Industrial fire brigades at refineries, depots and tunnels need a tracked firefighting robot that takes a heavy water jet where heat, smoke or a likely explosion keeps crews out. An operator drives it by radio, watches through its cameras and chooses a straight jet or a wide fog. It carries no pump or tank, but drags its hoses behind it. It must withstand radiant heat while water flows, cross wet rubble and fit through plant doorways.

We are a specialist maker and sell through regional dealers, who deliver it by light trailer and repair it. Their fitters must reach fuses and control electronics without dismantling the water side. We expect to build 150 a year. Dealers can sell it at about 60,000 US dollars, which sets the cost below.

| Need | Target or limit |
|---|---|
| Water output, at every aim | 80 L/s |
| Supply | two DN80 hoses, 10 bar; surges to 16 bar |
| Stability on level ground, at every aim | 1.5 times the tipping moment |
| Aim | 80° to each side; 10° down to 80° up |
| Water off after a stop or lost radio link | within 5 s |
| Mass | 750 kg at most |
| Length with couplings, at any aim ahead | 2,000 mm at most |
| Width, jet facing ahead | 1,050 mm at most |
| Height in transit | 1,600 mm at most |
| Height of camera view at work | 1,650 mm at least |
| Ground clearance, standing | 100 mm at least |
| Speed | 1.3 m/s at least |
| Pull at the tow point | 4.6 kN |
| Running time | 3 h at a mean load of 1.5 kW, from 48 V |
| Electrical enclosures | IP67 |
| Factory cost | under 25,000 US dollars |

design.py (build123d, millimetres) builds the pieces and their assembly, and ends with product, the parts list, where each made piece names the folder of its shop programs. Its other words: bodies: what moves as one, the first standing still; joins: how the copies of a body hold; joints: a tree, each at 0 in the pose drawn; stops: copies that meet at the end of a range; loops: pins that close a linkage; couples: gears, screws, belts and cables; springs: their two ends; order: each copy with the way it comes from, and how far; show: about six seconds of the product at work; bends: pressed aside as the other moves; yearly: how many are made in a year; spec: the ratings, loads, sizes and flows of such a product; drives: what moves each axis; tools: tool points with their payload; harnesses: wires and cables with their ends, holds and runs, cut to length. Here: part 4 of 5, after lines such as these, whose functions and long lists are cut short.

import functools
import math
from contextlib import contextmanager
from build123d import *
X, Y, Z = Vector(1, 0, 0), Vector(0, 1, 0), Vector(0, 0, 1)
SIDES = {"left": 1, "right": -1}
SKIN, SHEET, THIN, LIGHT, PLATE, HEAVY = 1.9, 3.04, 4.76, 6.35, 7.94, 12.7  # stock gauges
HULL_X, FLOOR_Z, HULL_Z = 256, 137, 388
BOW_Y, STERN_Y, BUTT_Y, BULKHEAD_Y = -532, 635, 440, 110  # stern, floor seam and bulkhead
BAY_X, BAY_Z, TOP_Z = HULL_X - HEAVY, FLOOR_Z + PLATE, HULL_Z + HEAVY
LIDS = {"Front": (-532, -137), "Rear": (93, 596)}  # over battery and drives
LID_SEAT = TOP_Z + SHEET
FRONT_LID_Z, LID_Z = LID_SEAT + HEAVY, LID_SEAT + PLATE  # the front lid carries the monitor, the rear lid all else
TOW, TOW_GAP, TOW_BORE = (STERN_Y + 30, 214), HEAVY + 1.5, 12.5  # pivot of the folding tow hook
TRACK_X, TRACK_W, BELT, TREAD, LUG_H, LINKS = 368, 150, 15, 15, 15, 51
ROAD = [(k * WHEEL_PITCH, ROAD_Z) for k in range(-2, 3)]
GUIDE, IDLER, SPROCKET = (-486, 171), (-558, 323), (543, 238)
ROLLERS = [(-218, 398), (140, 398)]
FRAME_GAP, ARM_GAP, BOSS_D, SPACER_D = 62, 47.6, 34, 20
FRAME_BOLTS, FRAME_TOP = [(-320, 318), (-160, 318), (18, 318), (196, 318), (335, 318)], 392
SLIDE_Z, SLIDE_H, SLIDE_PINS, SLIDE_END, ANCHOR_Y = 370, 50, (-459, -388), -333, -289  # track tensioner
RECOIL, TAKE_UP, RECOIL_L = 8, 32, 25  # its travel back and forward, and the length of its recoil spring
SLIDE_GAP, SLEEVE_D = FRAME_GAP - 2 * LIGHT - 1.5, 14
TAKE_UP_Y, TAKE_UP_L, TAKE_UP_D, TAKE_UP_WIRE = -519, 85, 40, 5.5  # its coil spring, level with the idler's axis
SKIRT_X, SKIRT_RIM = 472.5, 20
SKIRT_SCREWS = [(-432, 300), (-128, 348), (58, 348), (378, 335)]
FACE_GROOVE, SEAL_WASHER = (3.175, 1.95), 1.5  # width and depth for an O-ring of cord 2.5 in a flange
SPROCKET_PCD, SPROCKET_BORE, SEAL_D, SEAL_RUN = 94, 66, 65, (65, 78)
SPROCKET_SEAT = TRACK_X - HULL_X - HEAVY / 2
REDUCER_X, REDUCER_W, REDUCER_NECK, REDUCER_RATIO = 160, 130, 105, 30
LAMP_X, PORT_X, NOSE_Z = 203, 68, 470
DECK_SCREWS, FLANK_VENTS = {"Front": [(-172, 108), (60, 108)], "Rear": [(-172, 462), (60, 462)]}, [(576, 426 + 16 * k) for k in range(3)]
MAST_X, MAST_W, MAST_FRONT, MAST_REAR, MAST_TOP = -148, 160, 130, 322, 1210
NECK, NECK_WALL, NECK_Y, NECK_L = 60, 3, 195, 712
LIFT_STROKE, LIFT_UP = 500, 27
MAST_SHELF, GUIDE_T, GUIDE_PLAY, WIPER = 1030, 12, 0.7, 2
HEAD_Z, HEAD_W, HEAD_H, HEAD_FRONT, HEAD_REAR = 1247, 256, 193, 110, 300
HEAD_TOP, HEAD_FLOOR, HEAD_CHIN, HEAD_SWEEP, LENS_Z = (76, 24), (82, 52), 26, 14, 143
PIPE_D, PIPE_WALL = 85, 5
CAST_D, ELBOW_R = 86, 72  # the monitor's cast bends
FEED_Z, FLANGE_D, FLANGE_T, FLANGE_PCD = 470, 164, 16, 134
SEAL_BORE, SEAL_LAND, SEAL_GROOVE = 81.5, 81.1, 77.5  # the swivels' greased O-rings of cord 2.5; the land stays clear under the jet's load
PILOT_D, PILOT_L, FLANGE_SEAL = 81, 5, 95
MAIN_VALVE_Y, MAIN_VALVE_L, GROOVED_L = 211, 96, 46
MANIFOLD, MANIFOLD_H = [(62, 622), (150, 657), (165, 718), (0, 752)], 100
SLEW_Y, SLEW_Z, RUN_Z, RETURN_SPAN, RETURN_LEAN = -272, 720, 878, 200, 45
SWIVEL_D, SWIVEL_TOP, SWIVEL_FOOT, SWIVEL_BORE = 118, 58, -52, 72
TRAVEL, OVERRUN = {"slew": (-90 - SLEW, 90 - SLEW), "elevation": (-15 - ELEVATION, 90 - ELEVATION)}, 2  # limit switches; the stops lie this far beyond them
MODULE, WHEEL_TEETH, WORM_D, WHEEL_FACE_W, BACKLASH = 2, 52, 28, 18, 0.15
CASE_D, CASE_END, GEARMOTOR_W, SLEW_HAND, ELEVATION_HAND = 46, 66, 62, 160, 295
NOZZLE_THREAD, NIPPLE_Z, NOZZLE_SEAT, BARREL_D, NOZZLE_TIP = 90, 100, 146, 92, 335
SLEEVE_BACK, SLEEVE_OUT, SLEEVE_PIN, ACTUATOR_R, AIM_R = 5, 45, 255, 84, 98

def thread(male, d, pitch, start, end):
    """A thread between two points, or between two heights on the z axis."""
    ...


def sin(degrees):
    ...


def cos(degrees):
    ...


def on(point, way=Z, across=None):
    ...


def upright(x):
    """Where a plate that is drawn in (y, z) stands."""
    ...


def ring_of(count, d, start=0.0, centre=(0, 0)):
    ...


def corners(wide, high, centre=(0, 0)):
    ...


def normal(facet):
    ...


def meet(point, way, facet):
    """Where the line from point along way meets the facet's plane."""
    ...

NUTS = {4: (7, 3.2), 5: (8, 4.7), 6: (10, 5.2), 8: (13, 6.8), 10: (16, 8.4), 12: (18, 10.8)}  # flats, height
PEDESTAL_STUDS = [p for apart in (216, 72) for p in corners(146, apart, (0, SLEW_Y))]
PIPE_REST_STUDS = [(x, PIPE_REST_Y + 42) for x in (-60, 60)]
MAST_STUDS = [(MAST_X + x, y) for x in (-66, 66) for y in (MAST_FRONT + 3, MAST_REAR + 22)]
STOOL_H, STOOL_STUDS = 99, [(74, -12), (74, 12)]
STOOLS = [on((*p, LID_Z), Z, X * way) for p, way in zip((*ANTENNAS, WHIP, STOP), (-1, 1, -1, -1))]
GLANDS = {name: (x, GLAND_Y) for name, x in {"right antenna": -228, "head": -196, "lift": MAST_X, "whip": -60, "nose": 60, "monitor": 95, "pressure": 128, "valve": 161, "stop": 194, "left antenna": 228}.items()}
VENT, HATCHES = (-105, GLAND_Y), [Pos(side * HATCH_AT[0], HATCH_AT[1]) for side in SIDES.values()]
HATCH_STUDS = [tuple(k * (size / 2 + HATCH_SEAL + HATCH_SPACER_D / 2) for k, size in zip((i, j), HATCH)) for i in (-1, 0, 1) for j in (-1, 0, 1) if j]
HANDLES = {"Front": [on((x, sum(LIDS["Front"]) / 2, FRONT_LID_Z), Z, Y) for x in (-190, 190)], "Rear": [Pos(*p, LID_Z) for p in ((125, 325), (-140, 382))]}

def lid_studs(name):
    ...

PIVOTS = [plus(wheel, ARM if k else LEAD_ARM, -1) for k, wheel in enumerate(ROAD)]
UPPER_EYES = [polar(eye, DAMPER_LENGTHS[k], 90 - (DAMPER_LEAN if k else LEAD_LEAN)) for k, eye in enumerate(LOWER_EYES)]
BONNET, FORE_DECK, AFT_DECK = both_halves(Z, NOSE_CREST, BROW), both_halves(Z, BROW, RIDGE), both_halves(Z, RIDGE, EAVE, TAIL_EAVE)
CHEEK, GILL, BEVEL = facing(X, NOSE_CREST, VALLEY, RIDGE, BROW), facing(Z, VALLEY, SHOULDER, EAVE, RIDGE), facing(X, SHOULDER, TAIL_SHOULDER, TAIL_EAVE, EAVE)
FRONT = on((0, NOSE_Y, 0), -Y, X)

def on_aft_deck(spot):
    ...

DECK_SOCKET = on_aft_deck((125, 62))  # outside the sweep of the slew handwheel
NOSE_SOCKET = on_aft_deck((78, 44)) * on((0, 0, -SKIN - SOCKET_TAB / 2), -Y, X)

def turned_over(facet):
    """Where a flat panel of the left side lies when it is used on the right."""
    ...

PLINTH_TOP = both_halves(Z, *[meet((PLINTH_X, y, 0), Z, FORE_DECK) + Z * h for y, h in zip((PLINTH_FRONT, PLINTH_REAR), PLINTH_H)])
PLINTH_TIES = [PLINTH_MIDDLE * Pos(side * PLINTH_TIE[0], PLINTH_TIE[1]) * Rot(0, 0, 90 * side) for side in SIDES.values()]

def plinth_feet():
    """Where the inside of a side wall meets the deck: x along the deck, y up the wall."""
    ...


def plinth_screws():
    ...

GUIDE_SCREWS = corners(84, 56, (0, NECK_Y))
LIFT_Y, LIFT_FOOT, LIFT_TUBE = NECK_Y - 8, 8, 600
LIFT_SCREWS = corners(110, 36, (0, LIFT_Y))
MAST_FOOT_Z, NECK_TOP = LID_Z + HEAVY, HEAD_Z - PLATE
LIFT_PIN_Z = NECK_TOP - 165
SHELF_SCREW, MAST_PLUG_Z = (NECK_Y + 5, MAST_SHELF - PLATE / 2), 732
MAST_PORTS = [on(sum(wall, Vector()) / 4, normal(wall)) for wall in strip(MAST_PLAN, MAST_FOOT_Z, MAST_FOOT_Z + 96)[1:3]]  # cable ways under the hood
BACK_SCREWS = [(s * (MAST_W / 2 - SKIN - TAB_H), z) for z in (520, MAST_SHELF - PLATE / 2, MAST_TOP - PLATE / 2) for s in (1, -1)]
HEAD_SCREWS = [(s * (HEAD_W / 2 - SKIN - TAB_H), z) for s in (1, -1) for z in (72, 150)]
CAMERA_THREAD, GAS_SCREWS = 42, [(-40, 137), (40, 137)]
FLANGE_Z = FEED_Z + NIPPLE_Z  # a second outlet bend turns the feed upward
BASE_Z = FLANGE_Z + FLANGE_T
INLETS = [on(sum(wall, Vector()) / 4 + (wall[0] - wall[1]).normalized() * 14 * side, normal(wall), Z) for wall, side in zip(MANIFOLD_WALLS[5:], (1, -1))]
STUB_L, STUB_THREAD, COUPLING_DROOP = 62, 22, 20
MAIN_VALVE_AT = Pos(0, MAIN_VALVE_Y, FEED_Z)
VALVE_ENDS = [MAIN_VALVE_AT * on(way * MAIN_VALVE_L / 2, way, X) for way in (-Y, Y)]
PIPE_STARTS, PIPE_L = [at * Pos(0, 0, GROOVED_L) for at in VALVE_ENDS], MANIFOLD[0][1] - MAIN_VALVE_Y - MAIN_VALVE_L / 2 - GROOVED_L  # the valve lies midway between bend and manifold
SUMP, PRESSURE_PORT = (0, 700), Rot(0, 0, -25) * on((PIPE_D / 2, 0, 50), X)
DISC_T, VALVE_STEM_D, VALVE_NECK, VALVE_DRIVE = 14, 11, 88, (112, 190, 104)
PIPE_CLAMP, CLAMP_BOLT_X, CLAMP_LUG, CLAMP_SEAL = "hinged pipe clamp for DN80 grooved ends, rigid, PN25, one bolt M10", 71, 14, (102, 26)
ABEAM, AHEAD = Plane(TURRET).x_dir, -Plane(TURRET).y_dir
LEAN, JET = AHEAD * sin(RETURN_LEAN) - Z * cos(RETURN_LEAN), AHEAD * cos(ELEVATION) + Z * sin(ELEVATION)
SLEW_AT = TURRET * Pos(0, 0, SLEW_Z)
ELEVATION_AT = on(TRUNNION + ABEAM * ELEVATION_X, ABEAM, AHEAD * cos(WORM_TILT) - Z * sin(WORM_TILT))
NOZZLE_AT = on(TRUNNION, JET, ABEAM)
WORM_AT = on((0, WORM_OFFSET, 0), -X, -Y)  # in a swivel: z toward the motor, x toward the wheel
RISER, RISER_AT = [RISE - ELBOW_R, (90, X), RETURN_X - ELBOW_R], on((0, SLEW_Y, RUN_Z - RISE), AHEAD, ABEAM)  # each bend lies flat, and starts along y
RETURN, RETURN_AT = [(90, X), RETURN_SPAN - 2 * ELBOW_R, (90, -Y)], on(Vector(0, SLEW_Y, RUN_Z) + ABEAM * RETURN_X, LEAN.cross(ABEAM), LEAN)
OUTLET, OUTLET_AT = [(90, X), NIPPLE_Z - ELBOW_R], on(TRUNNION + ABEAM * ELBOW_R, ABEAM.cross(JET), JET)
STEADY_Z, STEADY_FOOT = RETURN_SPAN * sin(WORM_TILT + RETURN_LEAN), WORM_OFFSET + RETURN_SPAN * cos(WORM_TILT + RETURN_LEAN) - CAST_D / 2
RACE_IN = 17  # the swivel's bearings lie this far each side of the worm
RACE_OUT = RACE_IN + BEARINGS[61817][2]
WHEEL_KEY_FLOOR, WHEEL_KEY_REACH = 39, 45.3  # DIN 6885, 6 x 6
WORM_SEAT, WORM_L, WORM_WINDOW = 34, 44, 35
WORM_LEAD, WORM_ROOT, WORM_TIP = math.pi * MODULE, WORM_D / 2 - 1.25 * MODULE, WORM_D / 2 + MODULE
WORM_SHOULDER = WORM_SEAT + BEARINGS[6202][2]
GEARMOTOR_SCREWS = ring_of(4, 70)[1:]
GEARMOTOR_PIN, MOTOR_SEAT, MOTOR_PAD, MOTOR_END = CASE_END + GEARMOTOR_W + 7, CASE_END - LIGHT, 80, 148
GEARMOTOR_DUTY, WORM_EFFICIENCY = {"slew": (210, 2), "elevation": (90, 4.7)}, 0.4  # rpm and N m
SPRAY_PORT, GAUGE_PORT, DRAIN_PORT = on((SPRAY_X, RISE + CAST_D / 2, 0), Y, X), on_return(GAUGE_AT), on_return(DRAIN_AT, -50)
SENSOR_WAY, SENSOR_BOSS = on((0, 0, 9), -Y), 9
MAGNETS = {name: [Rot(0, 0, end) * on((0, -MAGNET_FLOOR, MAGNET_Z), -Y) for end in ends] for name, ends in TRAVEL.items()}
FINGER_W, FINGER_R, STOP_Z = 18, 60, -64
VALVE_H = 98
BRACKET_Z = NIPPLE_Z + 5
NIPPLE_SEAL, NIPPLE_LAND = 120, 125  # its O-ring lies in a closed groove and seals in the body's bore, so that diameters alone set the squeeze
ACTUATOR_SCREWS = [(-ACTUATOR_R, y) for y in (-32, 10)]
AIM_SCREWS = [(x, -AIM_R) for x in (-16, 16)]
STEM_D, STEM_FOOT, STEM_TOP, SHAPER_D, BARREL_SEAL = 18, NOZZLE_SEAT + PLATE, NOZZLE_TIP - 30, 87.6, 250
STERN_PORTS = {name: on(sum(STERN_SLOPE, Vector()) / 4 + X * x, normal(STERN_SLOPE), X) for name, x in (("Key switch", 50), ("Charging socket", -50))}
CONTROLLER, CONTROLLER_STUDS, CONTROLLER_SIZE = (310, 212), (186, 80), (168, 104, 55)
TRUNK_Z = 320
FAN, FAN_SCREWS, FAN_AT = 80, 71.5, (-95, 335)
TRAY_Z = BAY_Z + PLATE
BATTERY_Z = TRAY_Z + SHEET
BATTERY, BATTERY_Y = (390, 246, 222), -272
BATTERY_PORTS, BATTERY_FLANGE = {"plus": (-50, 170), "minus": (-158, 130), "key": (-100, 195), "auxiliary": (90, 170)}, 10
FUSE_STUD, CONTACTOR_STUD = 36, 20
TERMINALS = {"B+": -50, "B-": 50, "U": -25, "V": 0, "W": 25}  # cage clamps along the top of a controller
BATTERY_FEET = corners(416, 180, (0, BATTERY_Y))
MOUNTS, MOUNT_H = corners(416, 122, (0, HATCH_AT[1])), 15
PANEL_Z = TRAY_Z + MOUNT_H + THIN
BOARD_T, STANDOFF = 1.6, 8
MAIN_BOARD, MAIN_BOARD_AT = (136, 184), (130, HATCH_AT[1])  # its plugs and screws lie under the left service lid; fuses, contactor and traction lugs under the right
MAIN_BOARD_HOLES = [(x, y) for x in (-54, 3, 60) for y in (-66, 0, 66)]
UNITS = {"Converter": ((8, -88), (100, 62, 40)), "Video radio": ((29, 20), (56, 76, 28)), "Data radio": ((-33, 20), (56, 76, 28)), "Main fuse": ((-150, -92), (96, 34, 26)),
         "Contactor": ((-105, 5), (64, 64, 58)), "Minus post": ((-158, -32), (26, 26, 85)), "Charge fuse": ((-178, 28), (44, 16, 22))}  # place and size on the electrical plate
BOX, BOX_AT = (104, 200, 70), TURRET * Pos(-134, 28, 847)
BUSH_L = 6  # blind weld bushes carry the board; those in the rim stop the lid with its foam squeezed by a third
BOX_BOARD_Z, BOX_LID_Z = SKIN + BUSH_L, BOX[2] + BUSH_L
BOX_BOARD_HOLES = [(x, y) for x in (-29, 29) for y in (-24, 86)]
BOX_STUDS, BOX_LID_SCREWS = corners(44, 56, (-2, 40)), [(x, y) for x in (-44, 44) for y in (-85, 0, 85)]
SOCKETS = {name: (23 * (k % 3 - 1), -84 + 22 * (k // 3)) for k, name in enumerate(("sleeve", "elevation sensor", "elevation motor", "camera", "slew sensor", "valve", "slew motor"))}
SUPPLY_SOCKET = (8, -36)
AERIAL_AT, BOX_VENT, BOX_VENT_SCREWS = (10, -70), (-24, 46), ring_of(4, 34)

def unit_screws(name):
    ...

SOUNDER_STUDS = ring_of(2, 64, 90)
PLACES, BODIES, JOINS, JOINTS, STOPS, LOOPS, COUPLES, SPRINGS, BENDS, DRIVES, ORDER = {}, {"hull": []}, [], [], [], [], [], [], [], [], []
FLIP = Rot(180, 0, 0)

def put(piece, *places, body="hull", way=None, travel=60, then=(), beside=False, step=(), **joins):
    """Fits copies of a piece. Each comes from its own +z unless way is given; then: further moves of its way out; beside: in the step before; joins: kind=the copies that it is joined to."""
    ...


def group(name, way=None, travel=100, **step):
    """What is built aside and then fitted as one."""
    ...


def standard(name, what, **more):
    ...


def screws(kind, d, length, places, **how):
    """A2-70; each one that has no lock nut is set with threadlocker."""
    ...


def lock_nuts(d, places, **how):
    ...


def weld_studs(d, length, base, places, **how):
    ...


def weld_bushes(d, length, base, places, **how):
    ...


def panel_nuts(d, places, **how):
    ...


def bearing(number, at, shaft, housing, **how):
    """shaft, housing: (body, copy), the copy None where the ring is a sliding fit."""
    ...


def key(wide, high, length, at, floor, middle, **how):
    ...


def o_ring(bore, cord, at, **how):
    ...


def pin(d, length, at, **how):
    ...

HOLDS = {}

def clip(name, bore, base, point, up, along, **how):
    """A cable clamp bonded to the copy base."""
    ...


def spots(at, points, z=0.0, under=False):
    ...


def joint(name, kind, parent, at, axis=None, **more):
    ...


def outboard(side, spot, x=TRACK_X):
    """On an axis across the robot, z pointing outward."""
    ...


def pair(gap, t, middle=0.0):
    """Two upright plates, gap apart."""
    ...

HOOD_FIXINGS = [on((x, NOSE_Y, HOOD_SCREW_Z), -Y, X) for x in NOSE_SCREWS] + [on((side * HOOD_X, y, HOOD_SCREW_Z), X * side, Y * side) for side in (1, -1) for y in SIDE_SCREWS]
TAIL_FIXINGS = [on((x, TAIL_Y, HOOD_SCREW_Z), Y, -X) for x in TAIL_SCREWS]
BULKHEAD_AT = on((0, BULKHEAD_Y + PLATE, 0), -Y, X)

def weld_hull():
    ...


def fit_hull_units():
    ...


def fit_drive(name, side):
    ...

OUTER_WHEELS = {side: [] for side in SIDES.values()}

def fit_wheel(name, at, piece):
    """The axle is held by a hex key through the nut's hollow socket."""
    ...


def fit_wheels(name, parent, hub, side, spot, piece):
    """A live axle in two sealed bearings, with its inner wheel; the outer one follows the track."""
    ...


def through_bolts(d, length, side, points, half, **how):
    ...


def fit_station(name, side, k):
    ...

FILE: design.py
def fit_tensioner(name, side, anchor, stop):
    """The idler's greased slide; gives its hub. For a change of track, a nut run onto the stud's tail draws it back."""
    slide = {"body": f"{name} tensioner"}
    along = lambda y, z=SLIDE_Z, way=Y: on((side * TRACK_X, y, z), way, X)
    spring = put("Take-up spring", along(TAKE_UP_Y, IDLER[1]), way=-Y, travel=100)
    with group(f"{name} idler slide", -Y, 250):
        cheeks = pair(SLIDE_GAP, LIGHT, side * TRACK_X)
        cheek = put("Slide cheek", cheeks[1], **slide)
        hub = put("Wheel hub", outboard(side, IDLER), way=X, weld=cheek, **slide)
        end = put("Slide end", along(SLIDE_END - 3, way=-Y), way=X, weld=cheek, **slide)
        with group(f"{name} spring seat", X, 60):
            seat = put("Spring plate", along(TAKE_UP_Y, IDLER[1], -Y), weld=cheek, **slide)
            spigot = put("Spring spigot", along(TAKE_UP_Y, IDLER[1]), weld=seat, **slide)
        put("Slide cheek", cheeks[0], weld=[hub, end, seat], **slide)
        put(standard("Stud M12x100", "ROD M12x100"), along(SLIDE_END + 85), **slide)  # set with threadlocker
        sleeve, _ = put("Frame sleeve", *[outboard(side, (y, SLIDE_Z)) for y in SLIDE_PINS], travel=70)
        nuts = ANCHOR_Y - RECOIL_L - THIN  # jammed together, they set the track's tension
        put(standard("Thin nut M12", "ISO4035 M12"), along(nuts - NUTS[12][1], way=-Y), way=Y, travel=90, **slide)
        put(standard("Nut M12", "ISO4032 M12"), along(nuts, way=-Y), way=Y, travel=90, **slide)
        put("Recoil washer", along(nuts), travel=90, **slide)
        cushion = put("Recoil spring", along(nuts + THIN), travel=90, **slide)
    through_bolts(10, 90, side, [(y, SLIDE_Z) for y in SLIDE_PINS], FRAME_GAP / 2 + PLATE)
    joint(slide["body"], "slide", "hull", along(SLIDE_PINS[0], way=-Y), range=[-RECOIL, TAKE_UP])
    STOPS.extend({"joint": slide["body"], "at": at, "between": copies} for at, copies in ((-RECOIL, [spigot, stop]), (TAKE_UP, [cheek, sleeve])))
    BENDS.append([cushion, anchor])
    SPRINGS.append({"copy": spring, "from": [slide["body"], list(along(TAKE_UP_Y, IDLER[1]).position)], "to": ["hull", list(along(TAKE_UP_Y + TAKE_UP_L, IDLER[1]).position)]})
    return hub


def fit_suspension(name, side):
    out, half = X * side, FRAME_GAP / 2 + PLATE
    with group(f"{name} suspension", out, 150):
        with group(f"{name} frame"):
            outer, inner = pair(FRAME_GAP, PLATE, side * TRACK_X)[::side]
            plate = put("Frame plate", inner)
            rollers = put("Wheel hub", *[outboard(side, p) for p in ROLLERS], weld=plate)
            seat = side * TRACK_X, TAKE_UP_Y + TAKE_UP_L, IDLER[1]
            anchors = put("Tension anchor", on((side * TRACK_X, ANCHOR_Y, SLIDE_Z), Y, X), on(seat, Y, X), way=out, weld=plate)
            stop = put("Spring spigot", on(seat, -Y), weld=anchors[1])
            plate = put("Frame plate", outer, way=out, weld=[*rollers, *anchors])
            put("Skirt standoff", *[outboard(side, p, TRACK_X + half) for p in SKIRT_SCREWS], weld=plate)
        put("Frame spacer", *[outboard(side, p) for p in FRAME_BOLTS], way=-Z, travel=120)
        idler = fit_tensioner(name, side, anchors[0], stop)
        hubs = [fit_station(name, side, k) for k in range(len(ROAD) - 1, -1, -1)][::-1]
        through_bolts(12, 100, side, PIVOTS, half)
        through_bolts(10, 90, side, UPPER_EYES, half)
        for k, spot in enumerate(ROAD):
            fit_wheels(f"{name} road wheel {k + 1}", f"{name} arm {k + 1}", hubs[k][0], side, spot, "Road wheel")
        fit_wheels(f"{name} guide wheel", f"{name} arm 1", hubs[0][1], side, GUIDE, "Small wheel")
        fit_wheels(f"{name} idler", f"{name} tensioner", idler, side, IDLER, "Idler wheel")
        for k, spot in enumerate(ROLLERS):
            fit_wheels(f"{name} top roller {k + 1}", "hull", rollers[k], side, spot, "Small wheel")
    screws("Cap", 12, 100, [outboard(side, p, TRACK_X + half) for p in FRAME_BOLTS])


def fit_electrics():
    panel = Pos(0, 0, PANEL_Z)
    put("Fan", *spots(BULKHEAD_AT, [FAN_AT], under=True))
    screws("Cap", 4, 30, spots(BULKHEAD_AT, corners(FAN_SCREWS, FAN_SCREWS, FAN_AT), -25, True))
    for name, at in STERN_PORTS.items():
        put(name, at)
        panel_nuts(22, [at * Pos(0, 0, -PLATE) * FLIP], travel=30, then=[-Y * 80, Z * 150])
    clip("stern", 8, "Reducer case-1", (45, 492, SPROCKET[1] + 74), Z, Y, travel=120)
    clip("motor bay", 8, "Drive motor-1", (76, 280, SPROCKET[1] + 85), Z, Y, travel=120)
    put("Rubber mount", *spots(Location(), MOUNTS, TRAY_Z), travel=300)
    with group("electrical plate", path=[[0, 0, 20], [0, -260, 0], [0, 0, 300]]):
        put("Electrical plate", panel)
        for name, (spot, _) in UNITS.items():
            put(name, panel * Pos(*spot))
            screws("Cap", 4, 10, spots(panel * Pos(*spot), unit_screws(name), 3))
        board = panel * Pos(*MAIN_BOARD_AT)
        put("Board standoff", *spots(board, MAIN_BOARD_HOLES))
        put("Main board", board * Pos(0, 0, STANDOFF))
        screws("Cap", 3, 6, spots(board, MAIN_BOARD_HOLES, STANDOFF + BOARD_T))
    screws("Cap", 6, 12, spots(panel, MOUNTS))
    put("Battery pad", Pos(0, 0, TRAY_Z), travel=300)
    put("Lid spacer", *spots(Location(), BATTERY_FEET, TRAY_Z), travel=300)
    put("Battery", Pos(0, 0, BATTERY_Z), travel=8, then=[-Y * 19, Z * 300])
    screws("Cap", 8, 20, spots(Location(), BATTERY_FEET, BATTERY_Z + BATTERY_FLANGE))
    put("Vent plug", Pos(*VENT, TOP_Z))
    for name, spot in GLANDS.items():
        gland = standard(f"Gland {CABLE_D[name]}", f"cable gland M16 x 1.5 for {CABLE_D[name]} mm, IP68", finish="chrome", material="brass", grams=25, threads=[thread(True, 16, 1.5, 0, -8)])
        HOLDS[f"{name} gland"] = {"by": put(gland, Pos(*spot, TOP_Z)), "at": [*spot, TOP_Z + 8], "along": list(Z)}
    for name, top in zip(LIDS, (FRONT_DECK, DECK)):
        put(f"{name} gasket", Pos(0, 0, TOP_Z))
        put("Lid spacer", *spots(Location(), lid_studs(name), TOP_Z))
        with group(f"{name.lower()} lid", Z):
            plate = put(f"{name} lid", Pos(0, 0, LID_SEAT))
            for d, length, places in LID_FIXINGS[name]:
                weld_studs(d, length, plate, places)
            put("Lid handle", *HANDLES[name], weld=plate)
            if name == "Rear":
                for row, points in DECK_SCREWS.items():
                    put(f"{row} post", *[upright(x) for x, _ in points], way=Z, weld=plate)
        lock_nuts(8, spots(top, lid_studs(name)))
    for name, (x, along) in DECK_CLIPS.items():
        for k, y in enumerate(along, 1):
            clip(f"{name} {k}", CABLE_D[name], "Rear lid-1", (x, y, LID_Z), Z, Y)
    put("Stool", *STOOLS)
    lock_nuts(6, [at for stool in STOOLS for at in spots(stool, STOOL_STUDS, LIGHT)])
    for name, stool in zip(("Antenna", "Antenna", "Whip", "Stop button"), STOOLS):
        put(name, stool * Pos(0, 0, STOOL_H))
        panel_nuts(22, [stool * Pos(0, 0, STOOL_H - LIGHT) * FLIP], travel=30, then=[Plane(stool).x_dir * -50, Z * 150])


def fit_service_lids():
    """Shut last, when all plugs are in, with pipework, mast and monitor in place."""
    for hatch in HATCHES:
        put("Service gasket", hatch * Pos(0, 0, TOP_Z), glue="Hull top-1")
        put("Service spacer", *spots(hatch, HATCH_STUDS, TOP_Z))
        put("Service lid", hatch * Pos(0, 0, LID_SEAT), travel=40, then=[X * 3 * hatch.position.X])
        lock_nuts(6, spots(hatch, HATCH_STUDS, LID_SEAT + THIN))


FRONT_DECK, DECK = Pos(0, 0, FRONT_LID_Z), Pos(0, 0, LID_Z)
LID_FIXINGS = {"Front": [(8, 20, spots(FRONT_DECK, PEDESTAL_STUDS))],
               "Rear": [(8, 25, spots(DECK, MAST_STUDS)), (8, 20, spots(DECK, PIPE_REST_STUDS)), (6, 16, [at for stool in STOOLS for at in spots(stool, STOOL_STUDS)])]}
DECK_CLIPS = {"right antenna": (-240, (180, 285, 405)), "whip": (-56, (212, 330)), "stop": (214, (180, 290)), "left antenna": (240, (180, 285, 405))}
CABLE_D = {"head": 6, "right antenna": 5, "lift": 6, "pressure": 5, "valve": 5, "whip": 5, "monitor": 8, "nose": 8, "stop": 5, "left antenna": 5}
SLEW_LOOP_D = CABLE_D["monitor"] + 1  # in its sleeve
LOOP_CLIP, LOOP_TURN = (15, -35), 10  # the slew loop lies on the plinth in one open bow, which rolls as the turret turns


def fit_coupling(at, ends):
    put("Coupling half", at, way=Plane(at).y_dir, clamp=ends)
    put("Coupling half", at * FLIP, way=-Plane(at).y_dir, clamp=ends)
    bolt = Pos(at.position + X * CLAMP_BOLT_X)
    screws("Cap", 10, 45, [bolt * Pos(0, 0, CLAMP_LUG)])
    lock_nuts(10, [bolt * Pos(0, 0, -CLAMP_LUG) * FLIP])


def fit_pipework():
    """Two TIG weldments and the main valve, pressure tested together. With one coupling undone, the front lid lifts off the battery with pedestal and monitor on it."""
    with group("pipework", Z, 200):
        valve = put("Main valve", MAIN_VALVE_AT)
        disc = put("Valve disc", MAIN_VALVE_AT, body="main valve", beside=True)
        put("Coupling gasket", *VALVE_ENDS, travel=30)
        with group("feed", -Y):
            pipe = put("Feed pipe", PIPE_STARTS[0])
            nipple = put("Grooved nipple", VALVE_ENDS[0], way=Y, weld=pipe)
            bend = put("Outlet bend", on((0, SLEW_Y + ELBOW_R, FEED_Z), X, Z), way=-Y, weld=pipe)
            flange = put("Feed flange", Pos(0, SLEW_Y, FLANGE_Z), weld=bend)
            legs = put("Pedestal leg", *[at * Pos(SLEW_Y, 0) for at in pair(PIPE_D + 5, PLATE)], way=-Z, travel=160, weld=flange)
            put("Pedestal foot", FRONT_DECK, way=-Z, weld=legs)
        fit_coupling(VALVE_ENDS[0], [valve, nipple])
        with group("inlet", Y):
            pipe = put("Inlet pipe", PIPE_STARTS[1])
            nipple = put("Grooved nipple", VALVE_ENDS[1], way=-Y, weld=pipe)
            put("Pipe rest", Location(), way=-Z, travel=120, weld=pipe)
            front = put("Manifold front", Location(), way=Y, weld=pipe)
            rear = put("Manifold rear", Location(), way=Y, weld=front)
            put("Inlet stub", *INLETS, weld=rear)
            put("Manifold cover", Pos(0, 0, FEED_Z + MANIFOLD_H / 2), weld=[front, rear])
            under = Pos(0, 0, FEED_Z - MANIFOLD_H / 2 - HEAVY)
            floor = put("Manifold floor", under, way=-Z, weld=[front, rear])
            ports = {"Drain valve": (under * Pos(*SUMP) * FLIP, floor), "Pressure sensor": (PIPE_STARTS[1] * PRESSURE_PORT, pipe)}
            for at, wall in ports.values():
                put("Gauge socket", at, weld=wall)
            for name, (at, _) in ports.items():
                put(name, at * Pos(0, 0, 16), travel=20)
        fit_coupling(VALVE_ENDS[1], [valve, nipple])
    for side in SIDES.values():
        lock_nuts(8, spots(FRONT_DECK, [p for p in PEDESTAL_STUDS if p[0] * side > 0], PLATE), then=[X * side * 60, Z * 300])
    lock_nuts(8, spots(DECK, PIPE_REST_STUDS, THIN))
    clip("actuator", CABLE_D["pressure"], valve, (VALVE_NECK + 25, MAIN_VALVE_Y - 50, FEED_Z + VALVE_DRIVE[2] / 2), Z, Y)
    put("Inlet gasket", *[at * Pos(0, 0, STUB_L + STUB_THREAD) for at in INLETS])
    put("Hose coupling", *[at * Pos(0, 0, STUB_L) for at in INLETS])
    joint("main valve", "hinge", "hull", MAIN_VALVE_AT, X, range=[0, 90])
    DRIVES.append({"joint": "main valve", "by": [valve, disc], "rated": 35, "peak": 35, "speed": 30})


def fit_mast():
    mast = Pos(MAST_X, 0, 0)
    back = mast * on((0, MAST_REAR, 0), -Y, X)
    with group("mast", Z, 200):
        with group("mast casing"):
            casing = put("Mast casing", mast)
            put("Mast foot", mast * Pos(0, 0, LID_Z), way=-Z, weld=casing)
            put("Mast cap", mast * Pos(0, 0, MAST_TOP), weld=casing)
            put("Weld tab", *[mast * on((x, MAST_REAR - SKIN, z), Y, -Z * math.copysign(1, x)) for x, z in BACK_SCREWS[:2]], weld=casing)
        put("Mast grommet", *[mast * at for at in MAST_PORTS], travel=40, snap=casing)
        for name, z in (("mast foot", 540), ("mast", 790)):
            clip(name, CABLE_D["head"], casing, (MAST_X - MAST_W / 2 + SKIN, 290 if z > 600 else 215, z), X, Z, travel=30, then=[Y * 200])
        put("Neck wiper", mast * Pos(0, 0, MAST_TOP - PLATE), way=Y, travel=200)
        put("Neck guide", mast * Pos(0, 0, MAST_TOP - PLATE - WIPER), way=Y, travel=200)
        screws("Cap", 5, 20, spots(mast, GUIDE_SCREWS, MAST_TOP - PLATE - WIPER - GUIDE_T, True))
        with group("lift actuator", Y, 200):
            case = put("Lift actuator", mast * Pos(0, LIFT_Y, MAST_FOOT_Z))
            rod = put("Lift rod", mast * Pos(0, LIFT_Y, LIFT_PIN_Z), body="lift", beside=True)
        screws("Cap", 6, 20, spots(mast, LIFT_SCREWS, MAST_FOOT_Z + LIFT_FOOT))
        with group("mast shelf", path=[[0, 0, 110], [0, 220, 0]]):
            put("Mast shelf", mast * Pos(0, 0, MAST_SHELF))
            put("Neck guide", mast * Pos(0, 0, MAST_SHELF - PLATE), way=-Z)
            screws("Cap", 5, 20, spots(mast, GUIDE_SCREWS, MAST_SHELF - PLATE - GUIDE_T, True))
        screws("Button", 4, 10, [mast * outboard(side, SHELF_SCREW, MAST_W / 2) for side in (1, -1)])
        with group("neck", Z, NECK_L):
            neck = put("Neck", mast * Pos(0, NECK_Y, NECK_TOP), body="lift")
            put("Neck flange", mast * Pos(0, 0, NECK_TOP), body="lift", weld=neck)
            for name, z, way in (("neck foot", NECK_TOP - NECK_L + 12, -Z), ("neck top", NECK_TOP - 30, Z)):
                clip(name, CABLE_D["head"], neck, (MAST_X + 12, NECK_Y + NECK / 2 - NECK_WALL, z), -Y, Z, travel=10, then=[way * 70], body="lift")
        pin(8, NECK, mast * on((0, NECK_Y, LIFT_PIN_Z), Y), body="lift", press=neck)
    lock_nuts(8, spots(DECK, MAST_STUDS, HEAVY))
    put("Mast back", back, way=Y)
    screws("Button", 4, 8, spots(back, BACK_SCREWS, under=True))
    joint("lift", "slide", "hull", mast * Pos(0, NECK_Y, MAST_TOP - 15), range=[-LIFT_UP, LIFT_STROKE - LIFT_UP])
    STOPS.extend({"joint": "lift", "at": end, "between": [rod, case]} for end in JOINTS[-1]["range"])
    DRIVES.append({"joint": "lift", "by": [case, rod], "rated": 500, "peak": 750, "speed": 20, "brake": True})  # it has no brake: the screw locks itself


def fit_head():
    head, lift = Pos(MAST_X, 0, HEAD_Z), {"body": "lift"}
    back = head * on((0, HEAD_REAR, 0), -Y, X)

    def camera(at):
        put("Head camera", at, way=-Plane(at).z_dir, travel=200, **lift)
        put("Lens ring", at, **lift)

    with group("head", Z):
        with group("head shell"):  # TIG corner welds, ground flush
            face = put("Head face", head, **lift)
            put("Head chin", head * on((0, HEAD_FRONT, 0), -Y, X), weld=face, **lift)
            crown = put("Head crown", head, way=Y, weld=face, **lift)
            put("Head floor", head, way=Vector(0, 0.6, -0.8), weld=[face, crown], **lift)
            put("Weld tab", *[head * on((x, HEAD_REAR - SKIN, z), Y, -Z * math.copysign(1, x)) for x, z in HEAD_SCREWS], weld=crown, **lift)
        camera(head * on((0, HEAD_FRONT, LENS_Z), -Y))
        put("Gas sensor", head * Pos(0, 0, SKIN), way=Y, travel=200, **lift)
        screws("Button", 4, 8, spots(head, GAS_SCREWS, under=True), **lift)
    screws("Cap", 5, 10, spots(head, corners(100, 70, (0, NECK_Y)), SKIN), **lift)
    with group("head back", Y):
        put("Head back", back, **lift)
        camera(head * on((0, HEAD_REAR, LENS_Z), Y))
    screws("Button", 4, 8, spots(back, HEAD_SCREWS, under=True), **lift)


def fit_aft_deck():
    with group("aft deck", Z, 900):
        deck = put("Aft deck", Location())
        put("Hood tail", Location(), way=Y, weld=deck)
        put("Socket tab", NOSE_SOCKET, way=-Z, weld=deck)
        for name, at, wall in (("Deck socket", DECK_SOCKET, SKIN), ("Nose socket", NOSE_SOCKET, THIN)):
            put(name, at)
            panel_nuts(22, [at * Pos(0, 0, -wall) * FLIP])
    screws("Button", 6, 10, TAIL_FIXINGS + [on_aft_deck(p) for row in DECK_SCREWS.values() for p in row])
    put("Mast plug", on((MAST_X, MAST_FRONT, MAST_PLUG_Z), -Y), travel=20, snap="Mast casing-1")

def fit_hood():
    sounder = FRONT * Pos(0, NOSE_Z, -SKIN)
    with group("hood", -Y, 1300):
        with group("hood shell"):  # TIG corner welds, ground flush
            deck = put("Hood deck", Location())
            flanks = []
            for name, side in SIDES.items():
                cheek = put("Hood cheek", Location() if side > 0 else turned_over(CHEEK), way=X * side, weld=deck)
                gill = put("Hood gill", Location() if side > 0 else turned_over(GILL), way=X * side, weld=cheek)
                flanks.append(put(f"{name.title()} flank", Location(), way=X * side, weld=[cheek, gill]))
            nose = put("Hood nose", Location(), way=-Y, weld=[deck, *flanks])
            weld_studs(4, 10, nose, spots(sounder, SOUNDER_STUDS, under=True), travel=30, then=[-Z * 150])
            put("Plinth block", *plinth_feet(), way=Z, weld=deck)
        for name, d, x in (("Lamp", 60, -LAMP_X), ("Lamp", 60, LAMP_X), ("Nose camera", 30, -PORT_X), ("Obstacle sensor", 42, PORT_X)):
            put(name, FRONT * Pos(x, NOSE_Z))
            if name == "Lamp":
                put("Lamp lens", FRONT * Pos(x, NOSE_Z), beside=True)
            panel_nuts(d, spots(FRONT, [(x, NOSE_Z)], -SKIN, True))
        put("Sounder", sounder, way=Y)
        lock_nuts(4, spots(sounder, SOUNDER_STUDS, -3, True))
        for k, y in enumerate((-150, -350), 1):
            clip(f"hood {k}", CABLE_D["nose"], deck, meet((110, y, 0), Z, FORE_DECK) - normal(FORE_DECK) * SKIN, -normal(FORE_DECK), X.cross(normal(FORE_DECK)))
    screws("Button", 6, 10, HOOD_FIXINGS)


def fit_plinth():
    aft = normal(FORE_DECK).cross(X)
    with group("plinth front", X.cross(normal(PLINTH_TOP)), 300):
        front = put("Plinth front", Location())
        put("Weld tab", *[at * Pos(0, 0, -SKIN) for at in PLINTH_TIES], way=-Z, weld=front)
    with group("plinth", path=[list(aft * 70), [0, 0, 25], [0, 15, 0], [500, 0, 0]]):
        put("Plinth", Location())
        clip("plinth", SLEW_LOOP_D, "Plinth-1", meet((*LOOP_CLIP, 0), Z, PLINTH_TOP), normal(PLINTH_TOP), X * cos(LOOP_TURN) + normal(PLINTH_TOP).cross(X) * sin(LOOP_TURN))
    screws("Button", 4, 6, plinth_screws() + PLINTH_TIES)


def fit_swivel(name, at, spigot, inner):
    """Ring, bearings and greased worm wheel on a spigot; gives the wheel. Both threaded rings are set with threadlocker."""
    housing = "slew", None
    put("Swivel ring", at, body="slew", travel=110)
    bearing(61817, at * Pos(0, 0, -RACE_OUT), (inner, spigot), housing, travel=100)
    key(6, 6, 28, at, WHEEL_KEY_FLOOR, 0, body=inner)
    wheel = put("Worm wheel", at, body=inner, travel=90)
    ring = put("Magnet ring", at, body=inner)
    put("Limit magnet", *[at * pocket for pocket in MAGNETS[name]], body=inner, travel=15, glue=ring)
    bearing(61817, at * Pos(0, 0, RACE_IN), (inner, spigot), housing)
    put("Lock ring", at, body=inner)
    o_ring(SEAL_GROOVE, 2.5, at * Pos(0, 0, 47.75), body=inner)
    return wheel


def fit_worm(name, swivel, wheel, hand):
    at, body, turret = swivel * WORM_AT, f"{name} worm", {"body": "slew"}
    way = -Plane(at).z_dir
    motor = put(f"{name.title()} gearmotor", at * Pos(0, 0, CASE_END), way=-Plane(at).x_dir if name == "elevation" else None, travel=190, **turret)
    output = put(f"{name.title()} output", at * Pos(0, 0, CASE_END), body=body, beside=True)
    screws("Cap", 6, 16, spots(at, GEARMOTOR_SCREWS, MOTOR_SEAT, True), then=[Plane(at).x_dir * -200] * (name == "slew"), **turret)
    with group(f"{name} worm and bearing", way, hand + 80, lead=WORM_LEAD, at=list(at.position)):
        shaft = put(f"{name.title()} worm", at, body=body)
        bearing(6202, at * Pos(0, 0, -WORM_SEAT) * FLIP, (body, shaft), ("slew", None), travel=30)
    put("Worm plug", at, way=way, travel=25, **turret)
    pin(4, 24, at * on((0, 0, GEARMOTOR_PIN), -X), body=body, press=shaft)
    put("Handwheel", at * Pos(0, 0, hand), body=body, travel=30)
    pin(4, 24, at * on((0, 0, hand), -X), body=body, press=shaft)
    joint(body, "hinge", "slew", at)
    COUPLES.append({"follows": body, "drive": name, "ratio": WHEEL_TEETH, "between": [shaft, wheel]})
    rpm, torque = GEARMOTOR_DUTY[name]
    rated = int(torque * WHEEL_TEETH * WORM_EFFICIENCY)
    DRIVES.append({"joint": name, "by": [motor, output], "rated": rated, "peak": int(1.15 * rated), "speed": 6 * rpm // WHEEL_TEETH, "brake": True})  # it has no brake: the worm locks itself, helped by the gearmotor's drag


def weld_housing(name, at, plate, bend):
    """A swivel's housing on its bend; its seats are bored after all these welds. Gives the stop finger."""
    turret = {"body": "slew"}
    with group(f"{name} housing", -Plane(at).z_dir, 30):
        housing = put("Swivel housing", at, weld=bend, **turret)
        put("Sensor boss", at * SENSOR_WAY * Pos(0, 0, SWIVEL_D / 2), weld=housing, **turret)
        case = put("Worm case", at * WORM_AT, way=Plane(at).y_dir, weld=housing, **turret)
        finger = put("Stop finger", at * on((0, FINGER_R, 0), -Y, X), way=-Plane(at).z_dir, weld=case, **turret)
        put(plate, at * WORM_AT, weld=case, **turret)
    return finger


def fit_monitor():
    turret, barrel, fingers, sectors = {"body": "slew"}, {"body": "elevation"}, {}, {}
    joint("slew", "hinge", "hull", SLEW_AT, range=list(TRAVEL["slew"]))
    joint("elevation", "hinge", "slew", ELEVATION_AT, -ABEAM, range=list(TRAVEL["elevation"]))
    with group("monitor base"):
        base = put("Monitor base", BASE_AT)
        spigot = put("Swivel spigot", SLEW_AT, weld=base)
        sectors["slew"] = put("Slew stop", SLEW_AT * Pos(0, 0, STOP_Z), travel=130, weld=base)
    o_ring(FLANGE_SEAL, 2.5, BASE_AT * Pos(0, 0, FACE_GROOVE[1] - 1.25))
    slew_wheel = fit_swivel("slew", SLEW_AT, spigot, "hull")
    with group("turret", Z, 200):
        with group("turret weldment"):  # TIG welded, polished and passivated; its halves are bored apart, and the seam that joins them lies far from all seats
            with group("slew half"):
                riser = put("Riser bend", RISER_AT, **turret)
                put("Spray socket", RISER_AT * SPRAY_PORT, weld=riser, **turret)
                fingers["slew"] = weld_housing("slew", SLEW_AT, "Box bracket", riser)
            with group("elevation half", ABEAM, 200):
                bend = put("Return bend", RETURN_AT, weld=riser, **turret)
                put("Gauge socket", RETURN_AT * GAUGE_PORT, RETURN_AT * DRAIN_PORT, weld=bend, **turret)
                fingers["elevation"] = weld_housing("elevation", ELEVATION_AT, "Motor plate", bend)
            put("Worm steady", ELEVATION_AT * WORM_AT * Pos(0, 0, STEADY_Z), way=Plane(ELEVATION_AT).y_dir, weld=riser, **turret)  # on a mandrel through the worm case
        for name, at in (("elevation", ELEVATION_AT), ("slew", SLEW_AT)):
            bearing(6202, at * WORM_AT * Pos(0, 0, WORM_SHOULDER) * FLIP, (f"{name} worm", None), ("slew", None), travel=110)
        put("Swivel sensor", *[at * SENSOR_WAY * Pos(0, 0, SWIVEL_D / 2 + SENSOR_BOSS) for at in (SLEW_AT, ELEVATION_AT)], travel=200, **turret)
        with group("barrel", -ABEAM, 130):
            with group("barrel weldment"):
                bend = put("Outlet bend", OUTLET_AT, **barrel)
                spigot = put("Swivel spigot", ELEVATION_AT, weld=bend, **barrel)
                sectors["elevation"] = put("Elevation stop", ELEVATION_AT * Pos(0, 0, STOP_Z), way=-JET, weld=bend, **barrel)
                nipple = put("Nozzle nipple", NOZZLE_AT, weld=bend, **barrel)
                put("Nozzle bracket", NOZZLE_AT * Pos(0, 0, BRACKET_Z), weld=nipple, **barrel)
            wheel = fit_swivel("elevation", ELEVATION_AT, spigot, "elevation")
        fit_worm("elevation", ELEVATION_AT, wheel, ELEVATION_HAND)
    fit_worm("slew", SLEW_AT, slew_wheel, SLEW_HAND)
    put("Pressure gauge", RETURN_AT * on((GAUGE_PORT * Pos(0, 0, 16)).position, Plane(GAUGE_PORT).z_dir, Z), **turret)  # all G threads are made up with thread sealant
    put("Drain valve", RETURN_AT * DRAIN_PORT * Pos(0, 0, 16), travel=20, **turret)
    put("Spray valve", VALVE_AT, **turret)
    put("Valve coil", VALVE_AT * on((0, 0, 48), -X, Y), beside=True, **turret)
    put("Spray head", VALVE_AT * Pos(0, 0, VALVE_H), **turret)
    put("Spray cap", VALVE_AT * Pos(0, 0, VALVE_H), **turret)  # set with threadlocker
    STOPS.extend({"joint": name, "at": end + side * OVERRUN, "between": [fingers[name], sectors[name]]} for name, ends in TRAVEL.items() for end, side in zip(ends, (-1, 1)))


BASE_AT, VALVE_AT = Pos(0, SLEW_Y, BASE_Z), RISER_AT * SPRAY_PORT * Pos(0, 0, 34)


def fit_nozzle():
    at, barrel, sleeve = NOZZLE_AT, {"body": "elevation"}, {"body": "sleeve"}
    o_ring(87.5, 2.5, at * Pos(0, 0, NIPPLE_SEAL), **barrel)  # squeezed by 20%
    with group("nozzle", JET):
        put("Nozzle body", at, **barrel)
        with group("stem", -JET, 220):
            stem = put("Baffle stem", at, **barrel)
            vanes = put("Shaper vane", *[at * Rot(0, 0, 45 + 90 * k) * Location(Plane.XZ) for k in range(4)], way=-JET, travel=100, weld=stem, **barrel)
            put("Stream shaper", at * Pos(0, 0, NOZZLE_SEAT), way=-JET, weld=vanes, **barrel)
        put("Baffle", at, **barrel)
        screws("Sunk", 10, 60, [at * Pos(0, 0, NOZZLE_TIP + 10)], **barrel)
        o_ring(87.5, 2.5, at * Pos(0, 0, BARREL_SEAL), **barrel)  # squeezed by 12%, in silicone grease
    case = put("Sleeve actuator", at, **barrel)
    rod = put("Sleeve rod", at, beside=True, **sleeve)
    put("Aiming camera", at, **barrel)
    screws("Cap", 5, 12, spots(at, ACTUATOR_SCREWS + AIM_SCREWS, BRACKET_Z, True), **barrel)
    with group("sleeve", JET, 200):
        shell = put("Nozzle sleeve", at, **sleeve)
        put("Nozzle bumper", at, way=-JET, travel=150, glue=shell, **sleeve)
    screws("Cap", 6, 40, [at * on((-ACTUATOR_R - 9, 0, SLEEVE_PIN), -X)], **sleeve)
    joint("sleeve", "slide", "elevation", at * Pos(0, 0, SLEEVE_PIN), range=[-SLEEVE_BACK, SLEEVE_OUT])
    STOPS.extend({"joint": "sleeve", "at": end, "between": [rod, case]} for end in JOINTS[-1]["range"])
    DRIVES.append({"joint": "sleeve", "by": [case, rod], "rated": 500, "peak": 750, "speed": 8, "brake": True})  # it has no brake: the screw locks itself


def fit_control_box():
    turret = {"body": "slew"}
    clip("turret", SLEW_LOOP_D, "Box bracket-1", (SLEW_AT * Pos(-MOTOR_SEAT, 102, 45)).position, ABEAM, Z, way=-AHEAD, **turret)
    for name, swivel, bore in (("slew", SLEW_AT, 17), ("elevation", ELEVATION_AT, 5)):
        pad = Plane(swivel * WORM_AT * Pos(MOTOR_PAD, 0, CASE_END + GEARMOTOR_W + 1))
        clip(f"{name} motor", bore, f"{name.title()} gearmotor-1", pad.origin, pad.z_dir, pad.y_dir, travel=10, then=[Z * 400], **turret)
    cap = Plane(ELEVATION_AT * WORM_AT * Pos(MOTOR_END, 0, CASE_END + GEARMOTOR_W / 2))
    clip("motor cap", 5, "Elevation gearmotor-1", cap.origin, cap.x_dir, cap.z_dir, **turret)
    front = BOX_AT * on((0, -BOX[1] / 2, 0), -Y, X)
    vent = front * Pos(*BOX_VENT, SKIN)
    with group("control box", Z):
        box = put("Control box", BOX_AT, **turret)
        ends = put("Box end", BOX_AT * on((0, BOX[1] / 2, 0), Y, -X), weld=box, **turret), put("Box front", front, weld=box, **turret)
        weld_bushes(4, BUSH_L, ends[1], spots(vent, BOX_VENT_SCREWS), **turret)
        weld_bushes(3, BUSH_L, box, spots(BOX_AT, BOX_BOARD_HOLES, SKIN), travel=80, **turret)
        weld_studs(5, 16, box, spots(BOX_AT, BOX_STUDS, under=True), **turret)
        rim = put("Box rim", BOX_AT * Pos(0, 0, BOX[2]), weld=[box, *ends], **turret)
        weld_bushes(4, BUSH_L, rim, spots(BOX_AT, BOX_LID_SCREWS, BOX[2]), **turret)  # welded all round
        put("Box vent", vent, **turret)
        screws("Button", 4, 6, spots(vent, BOX_VENT_SCREWS, BUSH_L + 2), **turret)
        clip("box", 5, box, (BOX_AT * Pos(BOX[0] / 2, -80, 40)).position, ABEAM, Z, **turret)
    lock_nuts(5, spots(BOX_AT, BOX_STUDS, -LIGHT, True), **turret)
    with group("monitor board", Z):
        board = put("Monitor board", BOX_AT * Pos(0, 0, BOX_BOARD_Z), **turret)
        put("Box socket", *spots(BOX_AT, SOCKETS.values()), way=-Z, solder=board, **turret)
        put("Supply socket", *spots(BOX_AT, [SUPPLY_SOCKET]), way=-Z, solder=board, **turret)
    screws("Cap", 3, 6, spots(BOX_AT, BOX_BOARD_HOLES, BOX_BOARD_Z + BOARD_T), travel=80, **turret)
    panel_nuts(12, spots(BOX_AT, SOCKETS.values(), under=True), **turret)
    panel_nuts(17, spots(BOX_AT, [SUPPLY_SOCKET], under=True), **turret)
    put("Box gasket", BOX_AT * Pos(0, 0, BOX[2] + SHEET), **turret)
    top = BOX_AT * Pos(0, 0, BOX_LID_Z)
    with group("box lid", Z):
        put("Box lid", top, **turret)
        put("Stub aerial", *spots(top, [AERIAL_AT], SKIN), **turret)
        panel_nuts(12, spots(top, [AERIAL_AT], under=True), **turret)
    screws("Button", 4, 6, spots(top, BOX_LID_SCREWS, SKIN), **turret)


def fit_tracks():
    for name, side in SIDES.items():
        at, middle, track = outboard(side, SPROCKET, HULL_X), upright(side * TRACK_X), f"{name} track"
        put("Sprocket", at * Pos(0, 0, SPROCKET_SEAT), body=track)
        screws("Cap", 8, 25, spots(at, ring_of(8, SPROCKET_PCD, 22.5), SPROCKET_SEAT + HEAVY), body=track)
        belt = put("Track", middle, step={"in_place": "wound"})  # laid round the sprocket and the inner wheels, with the idler drawn back
        for wheel_name, axis, piece, inner in OUTER_WHEELS[side]:
            outer = fit_wheel(wheel_name, axis, piece)
            if piece == "Idler wheel":  # the sprung idler pushes the slack belt ahead of it
                BENDS.extend([belt, tyre] for tyre in (inner, outer))
        put(f"{name.title()} skirt", Location(), way=X * side)
        screws("Button", 6, 12, [outboard(side, p, SKIRT_X) for p in SKIRT_SCREWS])
    hook = put("Tow hook", upright(-HEAVY / 2) * Pos(*TOW), body="tow hook", way=Y)
    screws("Cap", 12, 60, [outboard(1, TOW, TOW_GAP / 2 + HEAVY)])
    lock_nuts(12, [outboard(-1, TOW, TOW_GAP / 2 + HEAVY)])
    joint("tow hook", "hinge", "hull", outboard(1, TOW, 0), range=[0, 180], holds_by="hand")
    STOPS.extend({"joint": "tow hook", "at": end, "between": [hook, "Hull stern-1"]} for end in JOINTS[-1]["range"])


weld_hull()
fit_hull_units()
for side_name, sign in SIDES.items():
    fit_drive(side_name, sign)
    fit_suspension(side_name, sign)
fit_electrics()
fit_pipework()
fit_mast()
fit_aft_deck()
with group("monitor", Z, 200):  # built and pressure tested aside; it comes off whole by its flange and one plug
    fit_monitor()
    fit_nozzle()
    fit_control_box()
for bolt_spot in ring_of(8, FLANGE_PCD, 22.5):  # the slew handwheel uncovers each in turn
    screws("Cap", 10, 30, spots(BASE_AT, [bolt_spot], FLANGE_T), travel=42, then=[X * math.copysign(500, bolt_spot[0])])
fit_service_lids()
fit_hood()
fit_plinth()
fit_head()
fit_tracks()


# ---------------------------------------------------------------- wiring

def numbered(**plugs):
    return {name.replace("_", " "): (f"J{k}", [None if net == "-" else net for net in nets.split()]) for k, (name, nets) in enumerate(plugs.items(), 1)}


MAIN_PLUGS = numbered(  # no plug fits another's socket, but for the two drives', which are wired alike
    converter="GND +24V", head="HEAD GND VIDEO1 HEAD GND VIDEO2 HEAD GND GAS_H GAS_L", lift="LIFT_A LIFT_B", monitor="MONITOR GND TURRET_H TURRET_L AIM AIM_RETURN",
    nose="LIGHTS LAMPS LIGHTS LAMPS LIGHTS HORN NOSE GND VIDEO3 HEAT NOSE GND RANGE -", data_radio="+12V GND TX RX", video_radio="+12V GND VIDEO1 VIDEO2 VIDEO3 VIDEO4",
    left_drive="RUN GND DRIVE_H DRIVE_L", right_drive="RUN GND DRIVE_H DRIVE_L", stop="STOP RUN", contactor="RUN COIL", fan="COOLING FAN -", pressure="LOOP - PRESSURE - -", valve="OPEN SETTING GND OPENED - -")
BOX_PLUGS = numbered(
    supply="+24V GND TURRET_H TURRET_L AIM AIM_RETURN -", slew_motor="SLEW_A SLEW_A SLEW_B SLEW_B +12V GND TURRET_H TURRET_L", elevation_motor="RAISE_A RAISE_A RAISE_B RAISE_B +12V GND TURRET_H TURRET_L",
    sleeve="SLEEVE_A SLEEVE_REF SLEEVE_B SLEEVE_AT GND", valve="+24V - VALVE -", slew_sensor="+12V SLEW_LEFT GND SLEW_RIGHT", elevation_sensor="+12V RAISE_TOP GND RAISE_FOOT",
    camera="+12V AIM_RETURN GND AIM", receiver="+3V3 GND REMOTE")
HARNESSES, KEYED = [], "labels and lead lengths"
FIRE_SLEEVE = {"cover": "sleeve"}  # silicone-coated glass
CUTS = {  # free lengths from end to hold to end
    "Battery plus": [175], "Battery minus": [113], "Fuse link": [120], "Left traction": [375, 450, 195, 145, 91, 195, 69], "Left phase U": [107], "Left phase V": [107], "Left phase W": [107],
    "Left Hall and brake": [170], "Right traction": [245, 135, 425, 145, 195, 91, 220], "Right phase U": [107], "Right phase V": [107], "Right phase W": [107],
    "Right Hall and brake": [170], "Auxiliary": [145], "Board supply": [70], "Stern": [115, 220, 360, 225, 100, 155], "Data Radio": [140], "Video Radio": [110], "Contactor": [260],
    "Fan": [375], "Left Antenna": [290, 130, 115, 130, 160], "Right Antenna": [285, 130, 115, 135, 160], "Whip": [210, 160, 125, 140], "Stop": [230, 125, 115, 150],
    "Lift": [350, 92], "Deck": [245, 150], "Pressure": [235, 180, 195], "Main valve": [230, 195], "Nose link": [240, 165], "Nose": [135, 201, 36, 190, 400, 210, 260, 160],
    "Head": [400, 210, 400, 490, 662, 64, 120, 110, 110], "Slew loop": [195, 510, 285], "Slew Motor": [130], "Elevation Motor": [210], "Slew Sensor": [185],
    "Elevation Sensor": [305, 145, 95], "Valve": [160, 185], "Sleeve": [275], "Aiming camera": [85, 452], "Receiver": [220],
}
COLOURS = "brown white blue black grey pink violet orange green yellow red white-blue white-green white-red".split()


def end(copy, by, at, out, **more):
    return {"on": copy, "by": by, "at": list(at.position if isinstance(at, Location) else at), "out": list(out), **{k: list(v) if isinstance(v, Vector) else v for k, v in more.items()}}


def header(name):
    return {"board": "Main board-1", "ref": MAIN_PLUGS[name][0], "fitted_in_place": name in GLANDS, "keyed": KEYED}


def socket(name):
    return end(f"Box socket-{list(SOCKETS).index(name) + 1}", f"M12 {len(BOX_PLUGS[name][1])}", BOX_AT * Pos(*SOCKETS[name], -10), -Z, keyed=KEYED, **({"exit": ABEAM} if name == "elevation motor" else {}))


def unit_top(name, x=0, y=0):
    spot, size = UNITS[name]
    return Vector(spot[0] + x, spot[1] + y, PANEL_Z + size[2])


def cable(kind, d, nets=(), amps=0.1, ends=("a", "b")):
    cores = [[net, str(k + 1), str(k + 1), COLOURS[k], amps] for k, net in enumerate(nets) if net]
    return {"kind": kind, "d": d, "from": ends[0], "to": ends[1], **({"cores": cores} if cores else {})}


def harness(name, after, ends, runs, **conductors):
    runs = [run if isinstance(run, dict) else {"via": run} for run in runs]
    used = {stop: HOLDS[stop] for run in runs for stop in run["via"] if isinstance(stop, str) and stop in HOLDS}
    lengths = iter(CUTS[name])
    for run in runs:
        run["via"] = [item for stop in run["via"][:-1] for item in ([stop, next(lengths)] if isinstance(stop, str) else [stop])] + run["via"][-1:]
    HARNESSES.append({"name": name, **({"after": after} if after else {}), "ends": ends, "holds": used, "runs": runs, **conductors})


def lead(name, after, a, b, via, *conductor, **run):
    harness(name, after, {"a": a, "b": b}, [{"via": ["a", *via, "b"], **run}], cables=[cable(*conductor)])


def fan_out(name, after, plug, via, jacket, kind, size, amps, units):
    """A cable whose cores part at the end of its jacket; units: name: (end, number of wires, way there)."""
    nets = [net for net in MAIN_PLUGS[name][1] if net]
    pins = [f"{unit}.{k + 1}" for unit, (_, count, _) in units.items() for k in range(count)]
    harness(name.title(), after, {"a": plug, "b": {"by": "strip", **jacket}, **{unit: there for unit, (there, _, _) in units.items()}},
            [["a", *via, "b"], *[{"via": ["b", *way, unit], "cover": "sleeve"} for unit, (_, _, way) in units.items()]], cables=[cable(kind, CABLE_D[name], nets, amps)],
            wires=[[net, f"b.{k + 1}", pin, f"{size} {COLOURS[k]} flex", amps] for k, (net, pin) in enumerate(zip(nets, pins))])


def battery_port(name, by, **more):
    x, z = BATTERY_PORTS[name]
    return end("Battery-1", by, (x, BATTERY_Y + BATTERY[1] / 2, BATTERY_Z + z), Y, **more)


def lug(name, x, out):
    return end(f"{name}-1", "ring M8", unit_top(name, x), out.normalized(), row=Z)


def wire_traction():
    power, after = "16 mm2 {} silicone", "Battery-1"
    for name, net, colour, a, b in (("Battery plus", "B+", "red", battery_port("plus", "lead"), lug("Main fuse", FUSE_STUD, X)), ("Battery minus", "B-", "black", battery_port("minus", "lead"), lug("Minus post", 0, -Y)),
                                    ("Fuse link", "FUSED", "red", lug("Main fuse", -FUSE_STUD, Y), lug("Contactor", -CONTACTOR_STUD, -X))):
        harness(name, after, {"a": a, "b": b}, [["a", "b"]], wires=[[net, "a.1", "b.1", f"35 mm2 {colour} silicone", 140]])
    for k, (name, side) in enumerate(SIDES.items(), 1):
        unit, motor, front, rear = f"Motor controller-{k}", f"Drive motor-{k}", f"{name} front", f"{name} rear"
        top, box = Vector(side * (BAY_X - 38), CONTROLLER[0], CONTROLLER[1] + CONTROLLER_SIZE[1] / 2), Vector(side * (REDUCER_X - REDUCER_W / 2), SPROCKET[0] - REDUCER_NECK - 160, SPROCKET[1] + 73)
        clamp = lambda pole: end(unit, "ferrule", top + Y * TERMINALS[pole] * side + Z * 6, Z)
        ends = {"plus": lug("Contactor", CONTACTOR_STUD, X if side > 0 else Y - X / 2), "minus": lug("Minus post", 0, X if side > 0 else Y - X), "board": header(f"{name} drive"),
                "in": clamp("B+"), "back": clamp("B-"), "bus": end(unit, "Micro-Fit 2x2", top + Vector(side * 24, -side * 74), Z, row=Y)}
        runs = [["plus", [side * 175, 15, 345], front], ["minus", *[[0, -20, 335], [175, 0, 335]] * (side > 0), front], ["board", [side * 200, -5, 300], front], {"via": [front, [side * 218, BULKHEAD_Y, TRUNK_Z], rear], "cover": "ties"},
                [rear, "in"], [rear, "back"], [rear, "bus"]]
        harness(f"{name.title()} traction", after, ends, runs, wires=[["+48V", "plus.1", "in.1", "25 mm2 red silicone", 70], ["B-", "minus.1", "back.1", "25 mm2 black silicone", 70]],
                cables=[cable("4x0.25 screened cable", 4.6, MAIN_PLUGS[f"{name} drive"][1], ends=("board", "bus"))])
        for pole, colour in zip("UVW", ("yellow", "green", "blue")):
            harness(f"{name.title()} phase {pole}", after, {"a": clamp(pole), "b": end(motor, "lead", box + Vector(side * 30, TERMINALS[pole] * side), X * side)}, [["a", "b"]],
                    wires=[[f"{name} {pole}", "a.1", "b.1", power.format(colour), 70]])
        lead(f"{name.title()} Hall and brake", after, end(unit, "Micro-Fit 2x4", top + Y * 74 * side, Z, row=Y), end(motor, "lead", box + Y * 40 * side, Y * side), [],
             "7x0.25 screened cable", 5.4, ["+5V", "0V", "HALL_A", "HALL_B", "HALL_C", "BRAKE+", "BRAKE-"], 0.5)


def wire_hull():
    after, pair_of = "Battery-1", lambda a, b, size, amps: [[a, "a.1", "b.1", f"{size} black", amps], [b, "a.2", "b.2", f"{size} red", amps]]
    harness("Auxiliary", after, {"a": battery_port("auxiliary", "XT60", row=X), "b": end("Converter-1", "lead", unit_top("Converter", 37, -18), Z, row=X)}, [["a", "b"]],
            wires=pair_of("B-", "AUX48", "AWG14 silicone", 8))
    harness("Board supply", after, {"a": header("converter"), "b": end("Converter-1", "ferrule", unit_top("Converter", 37, 15), Z, row=X, pitch=8)}, [["a", "b"]], wires=pair_of("GND", "+24V", "AWG14 silicone", 14))
    ports = {name: end(f"{name}-1", "solder", at * Pos(0, 0, -depth), -Plane(at).z_dir, row=X, pitch=8) for (name, at), depth in zip(STERN_PORTS.items(), (36, 26))}
    HOLDS["charge branch"] = {"at": [-60, -25, 362], "along": list(Y)}
    harness("Stern", after, {"pack": battery_port("key", "Deutsch 4", row=X), "fuse": end("Charge fuse-1", "spade 6.3", unit_top("Charge fuse"), Z, row=X, pitch=14),
                             "key": ports["Key switch"], "charge": ports["Charging socket"]},
            [["pack", "charge branch"], {"via": ["charge branch", "fuse"], "cover": "braid"}, {"via": ["charge branch", [0, BULKHEAD_Y, TRUNK_Z], "motor bay", "stern"], "cover": "braid"}, ["stern", "key"], ["stern", "charge"]],
            wires=[["KEY_A", "pack.1", "key.1", "AWG20 white", 0.1], ["KEY_B", "pack.2", "key.2", "AWG20 brown", 0.1], ["CHARGE_IN", "pack.3", "fuse.1", "AWG14 red silicone", 12],
                   ["CHARGE+", "fuse.2", "charge.1", "AWG14 red silicone", 12], ["CHARGE-", "pack.4", "charge.2", "AWG14 black silicone", 12]])
    for name, there, via, kind, d, amps in (("data radio", end("Data radio-1", "JST XH 4", unit_top("Data radio", 12, -28), Z, row=X), [], "4x0.25 cable", 4.2, 0.3),
                                            ("video radio", end("Video radio-1", "JST XH 6", unit_top("Video radio", -12, -28), Z, row=X), [], "6x0.25 screened cable", 5, 1),
                                            ("contactor", end("Contactor-1", "lead", unit_top("Contactor", 0, 32) - Z * 12, Y), [], "2x0.25 cable", 3.4, 0.2),
                                            ("fan", end("Fan-1", "lead", (FAN_AT[0] + FAN / 2, BULKHEAD_Y + 28, FAN_AT[1]), X), [[-11, BULKHEAD_Y, TRUNK_Z]], "2x0.25 cable", 3.4, 0.2)):
        lead(name.title(), after, header(name), there, via, kind, d, MAIN_PLUGS[name][1], amps)
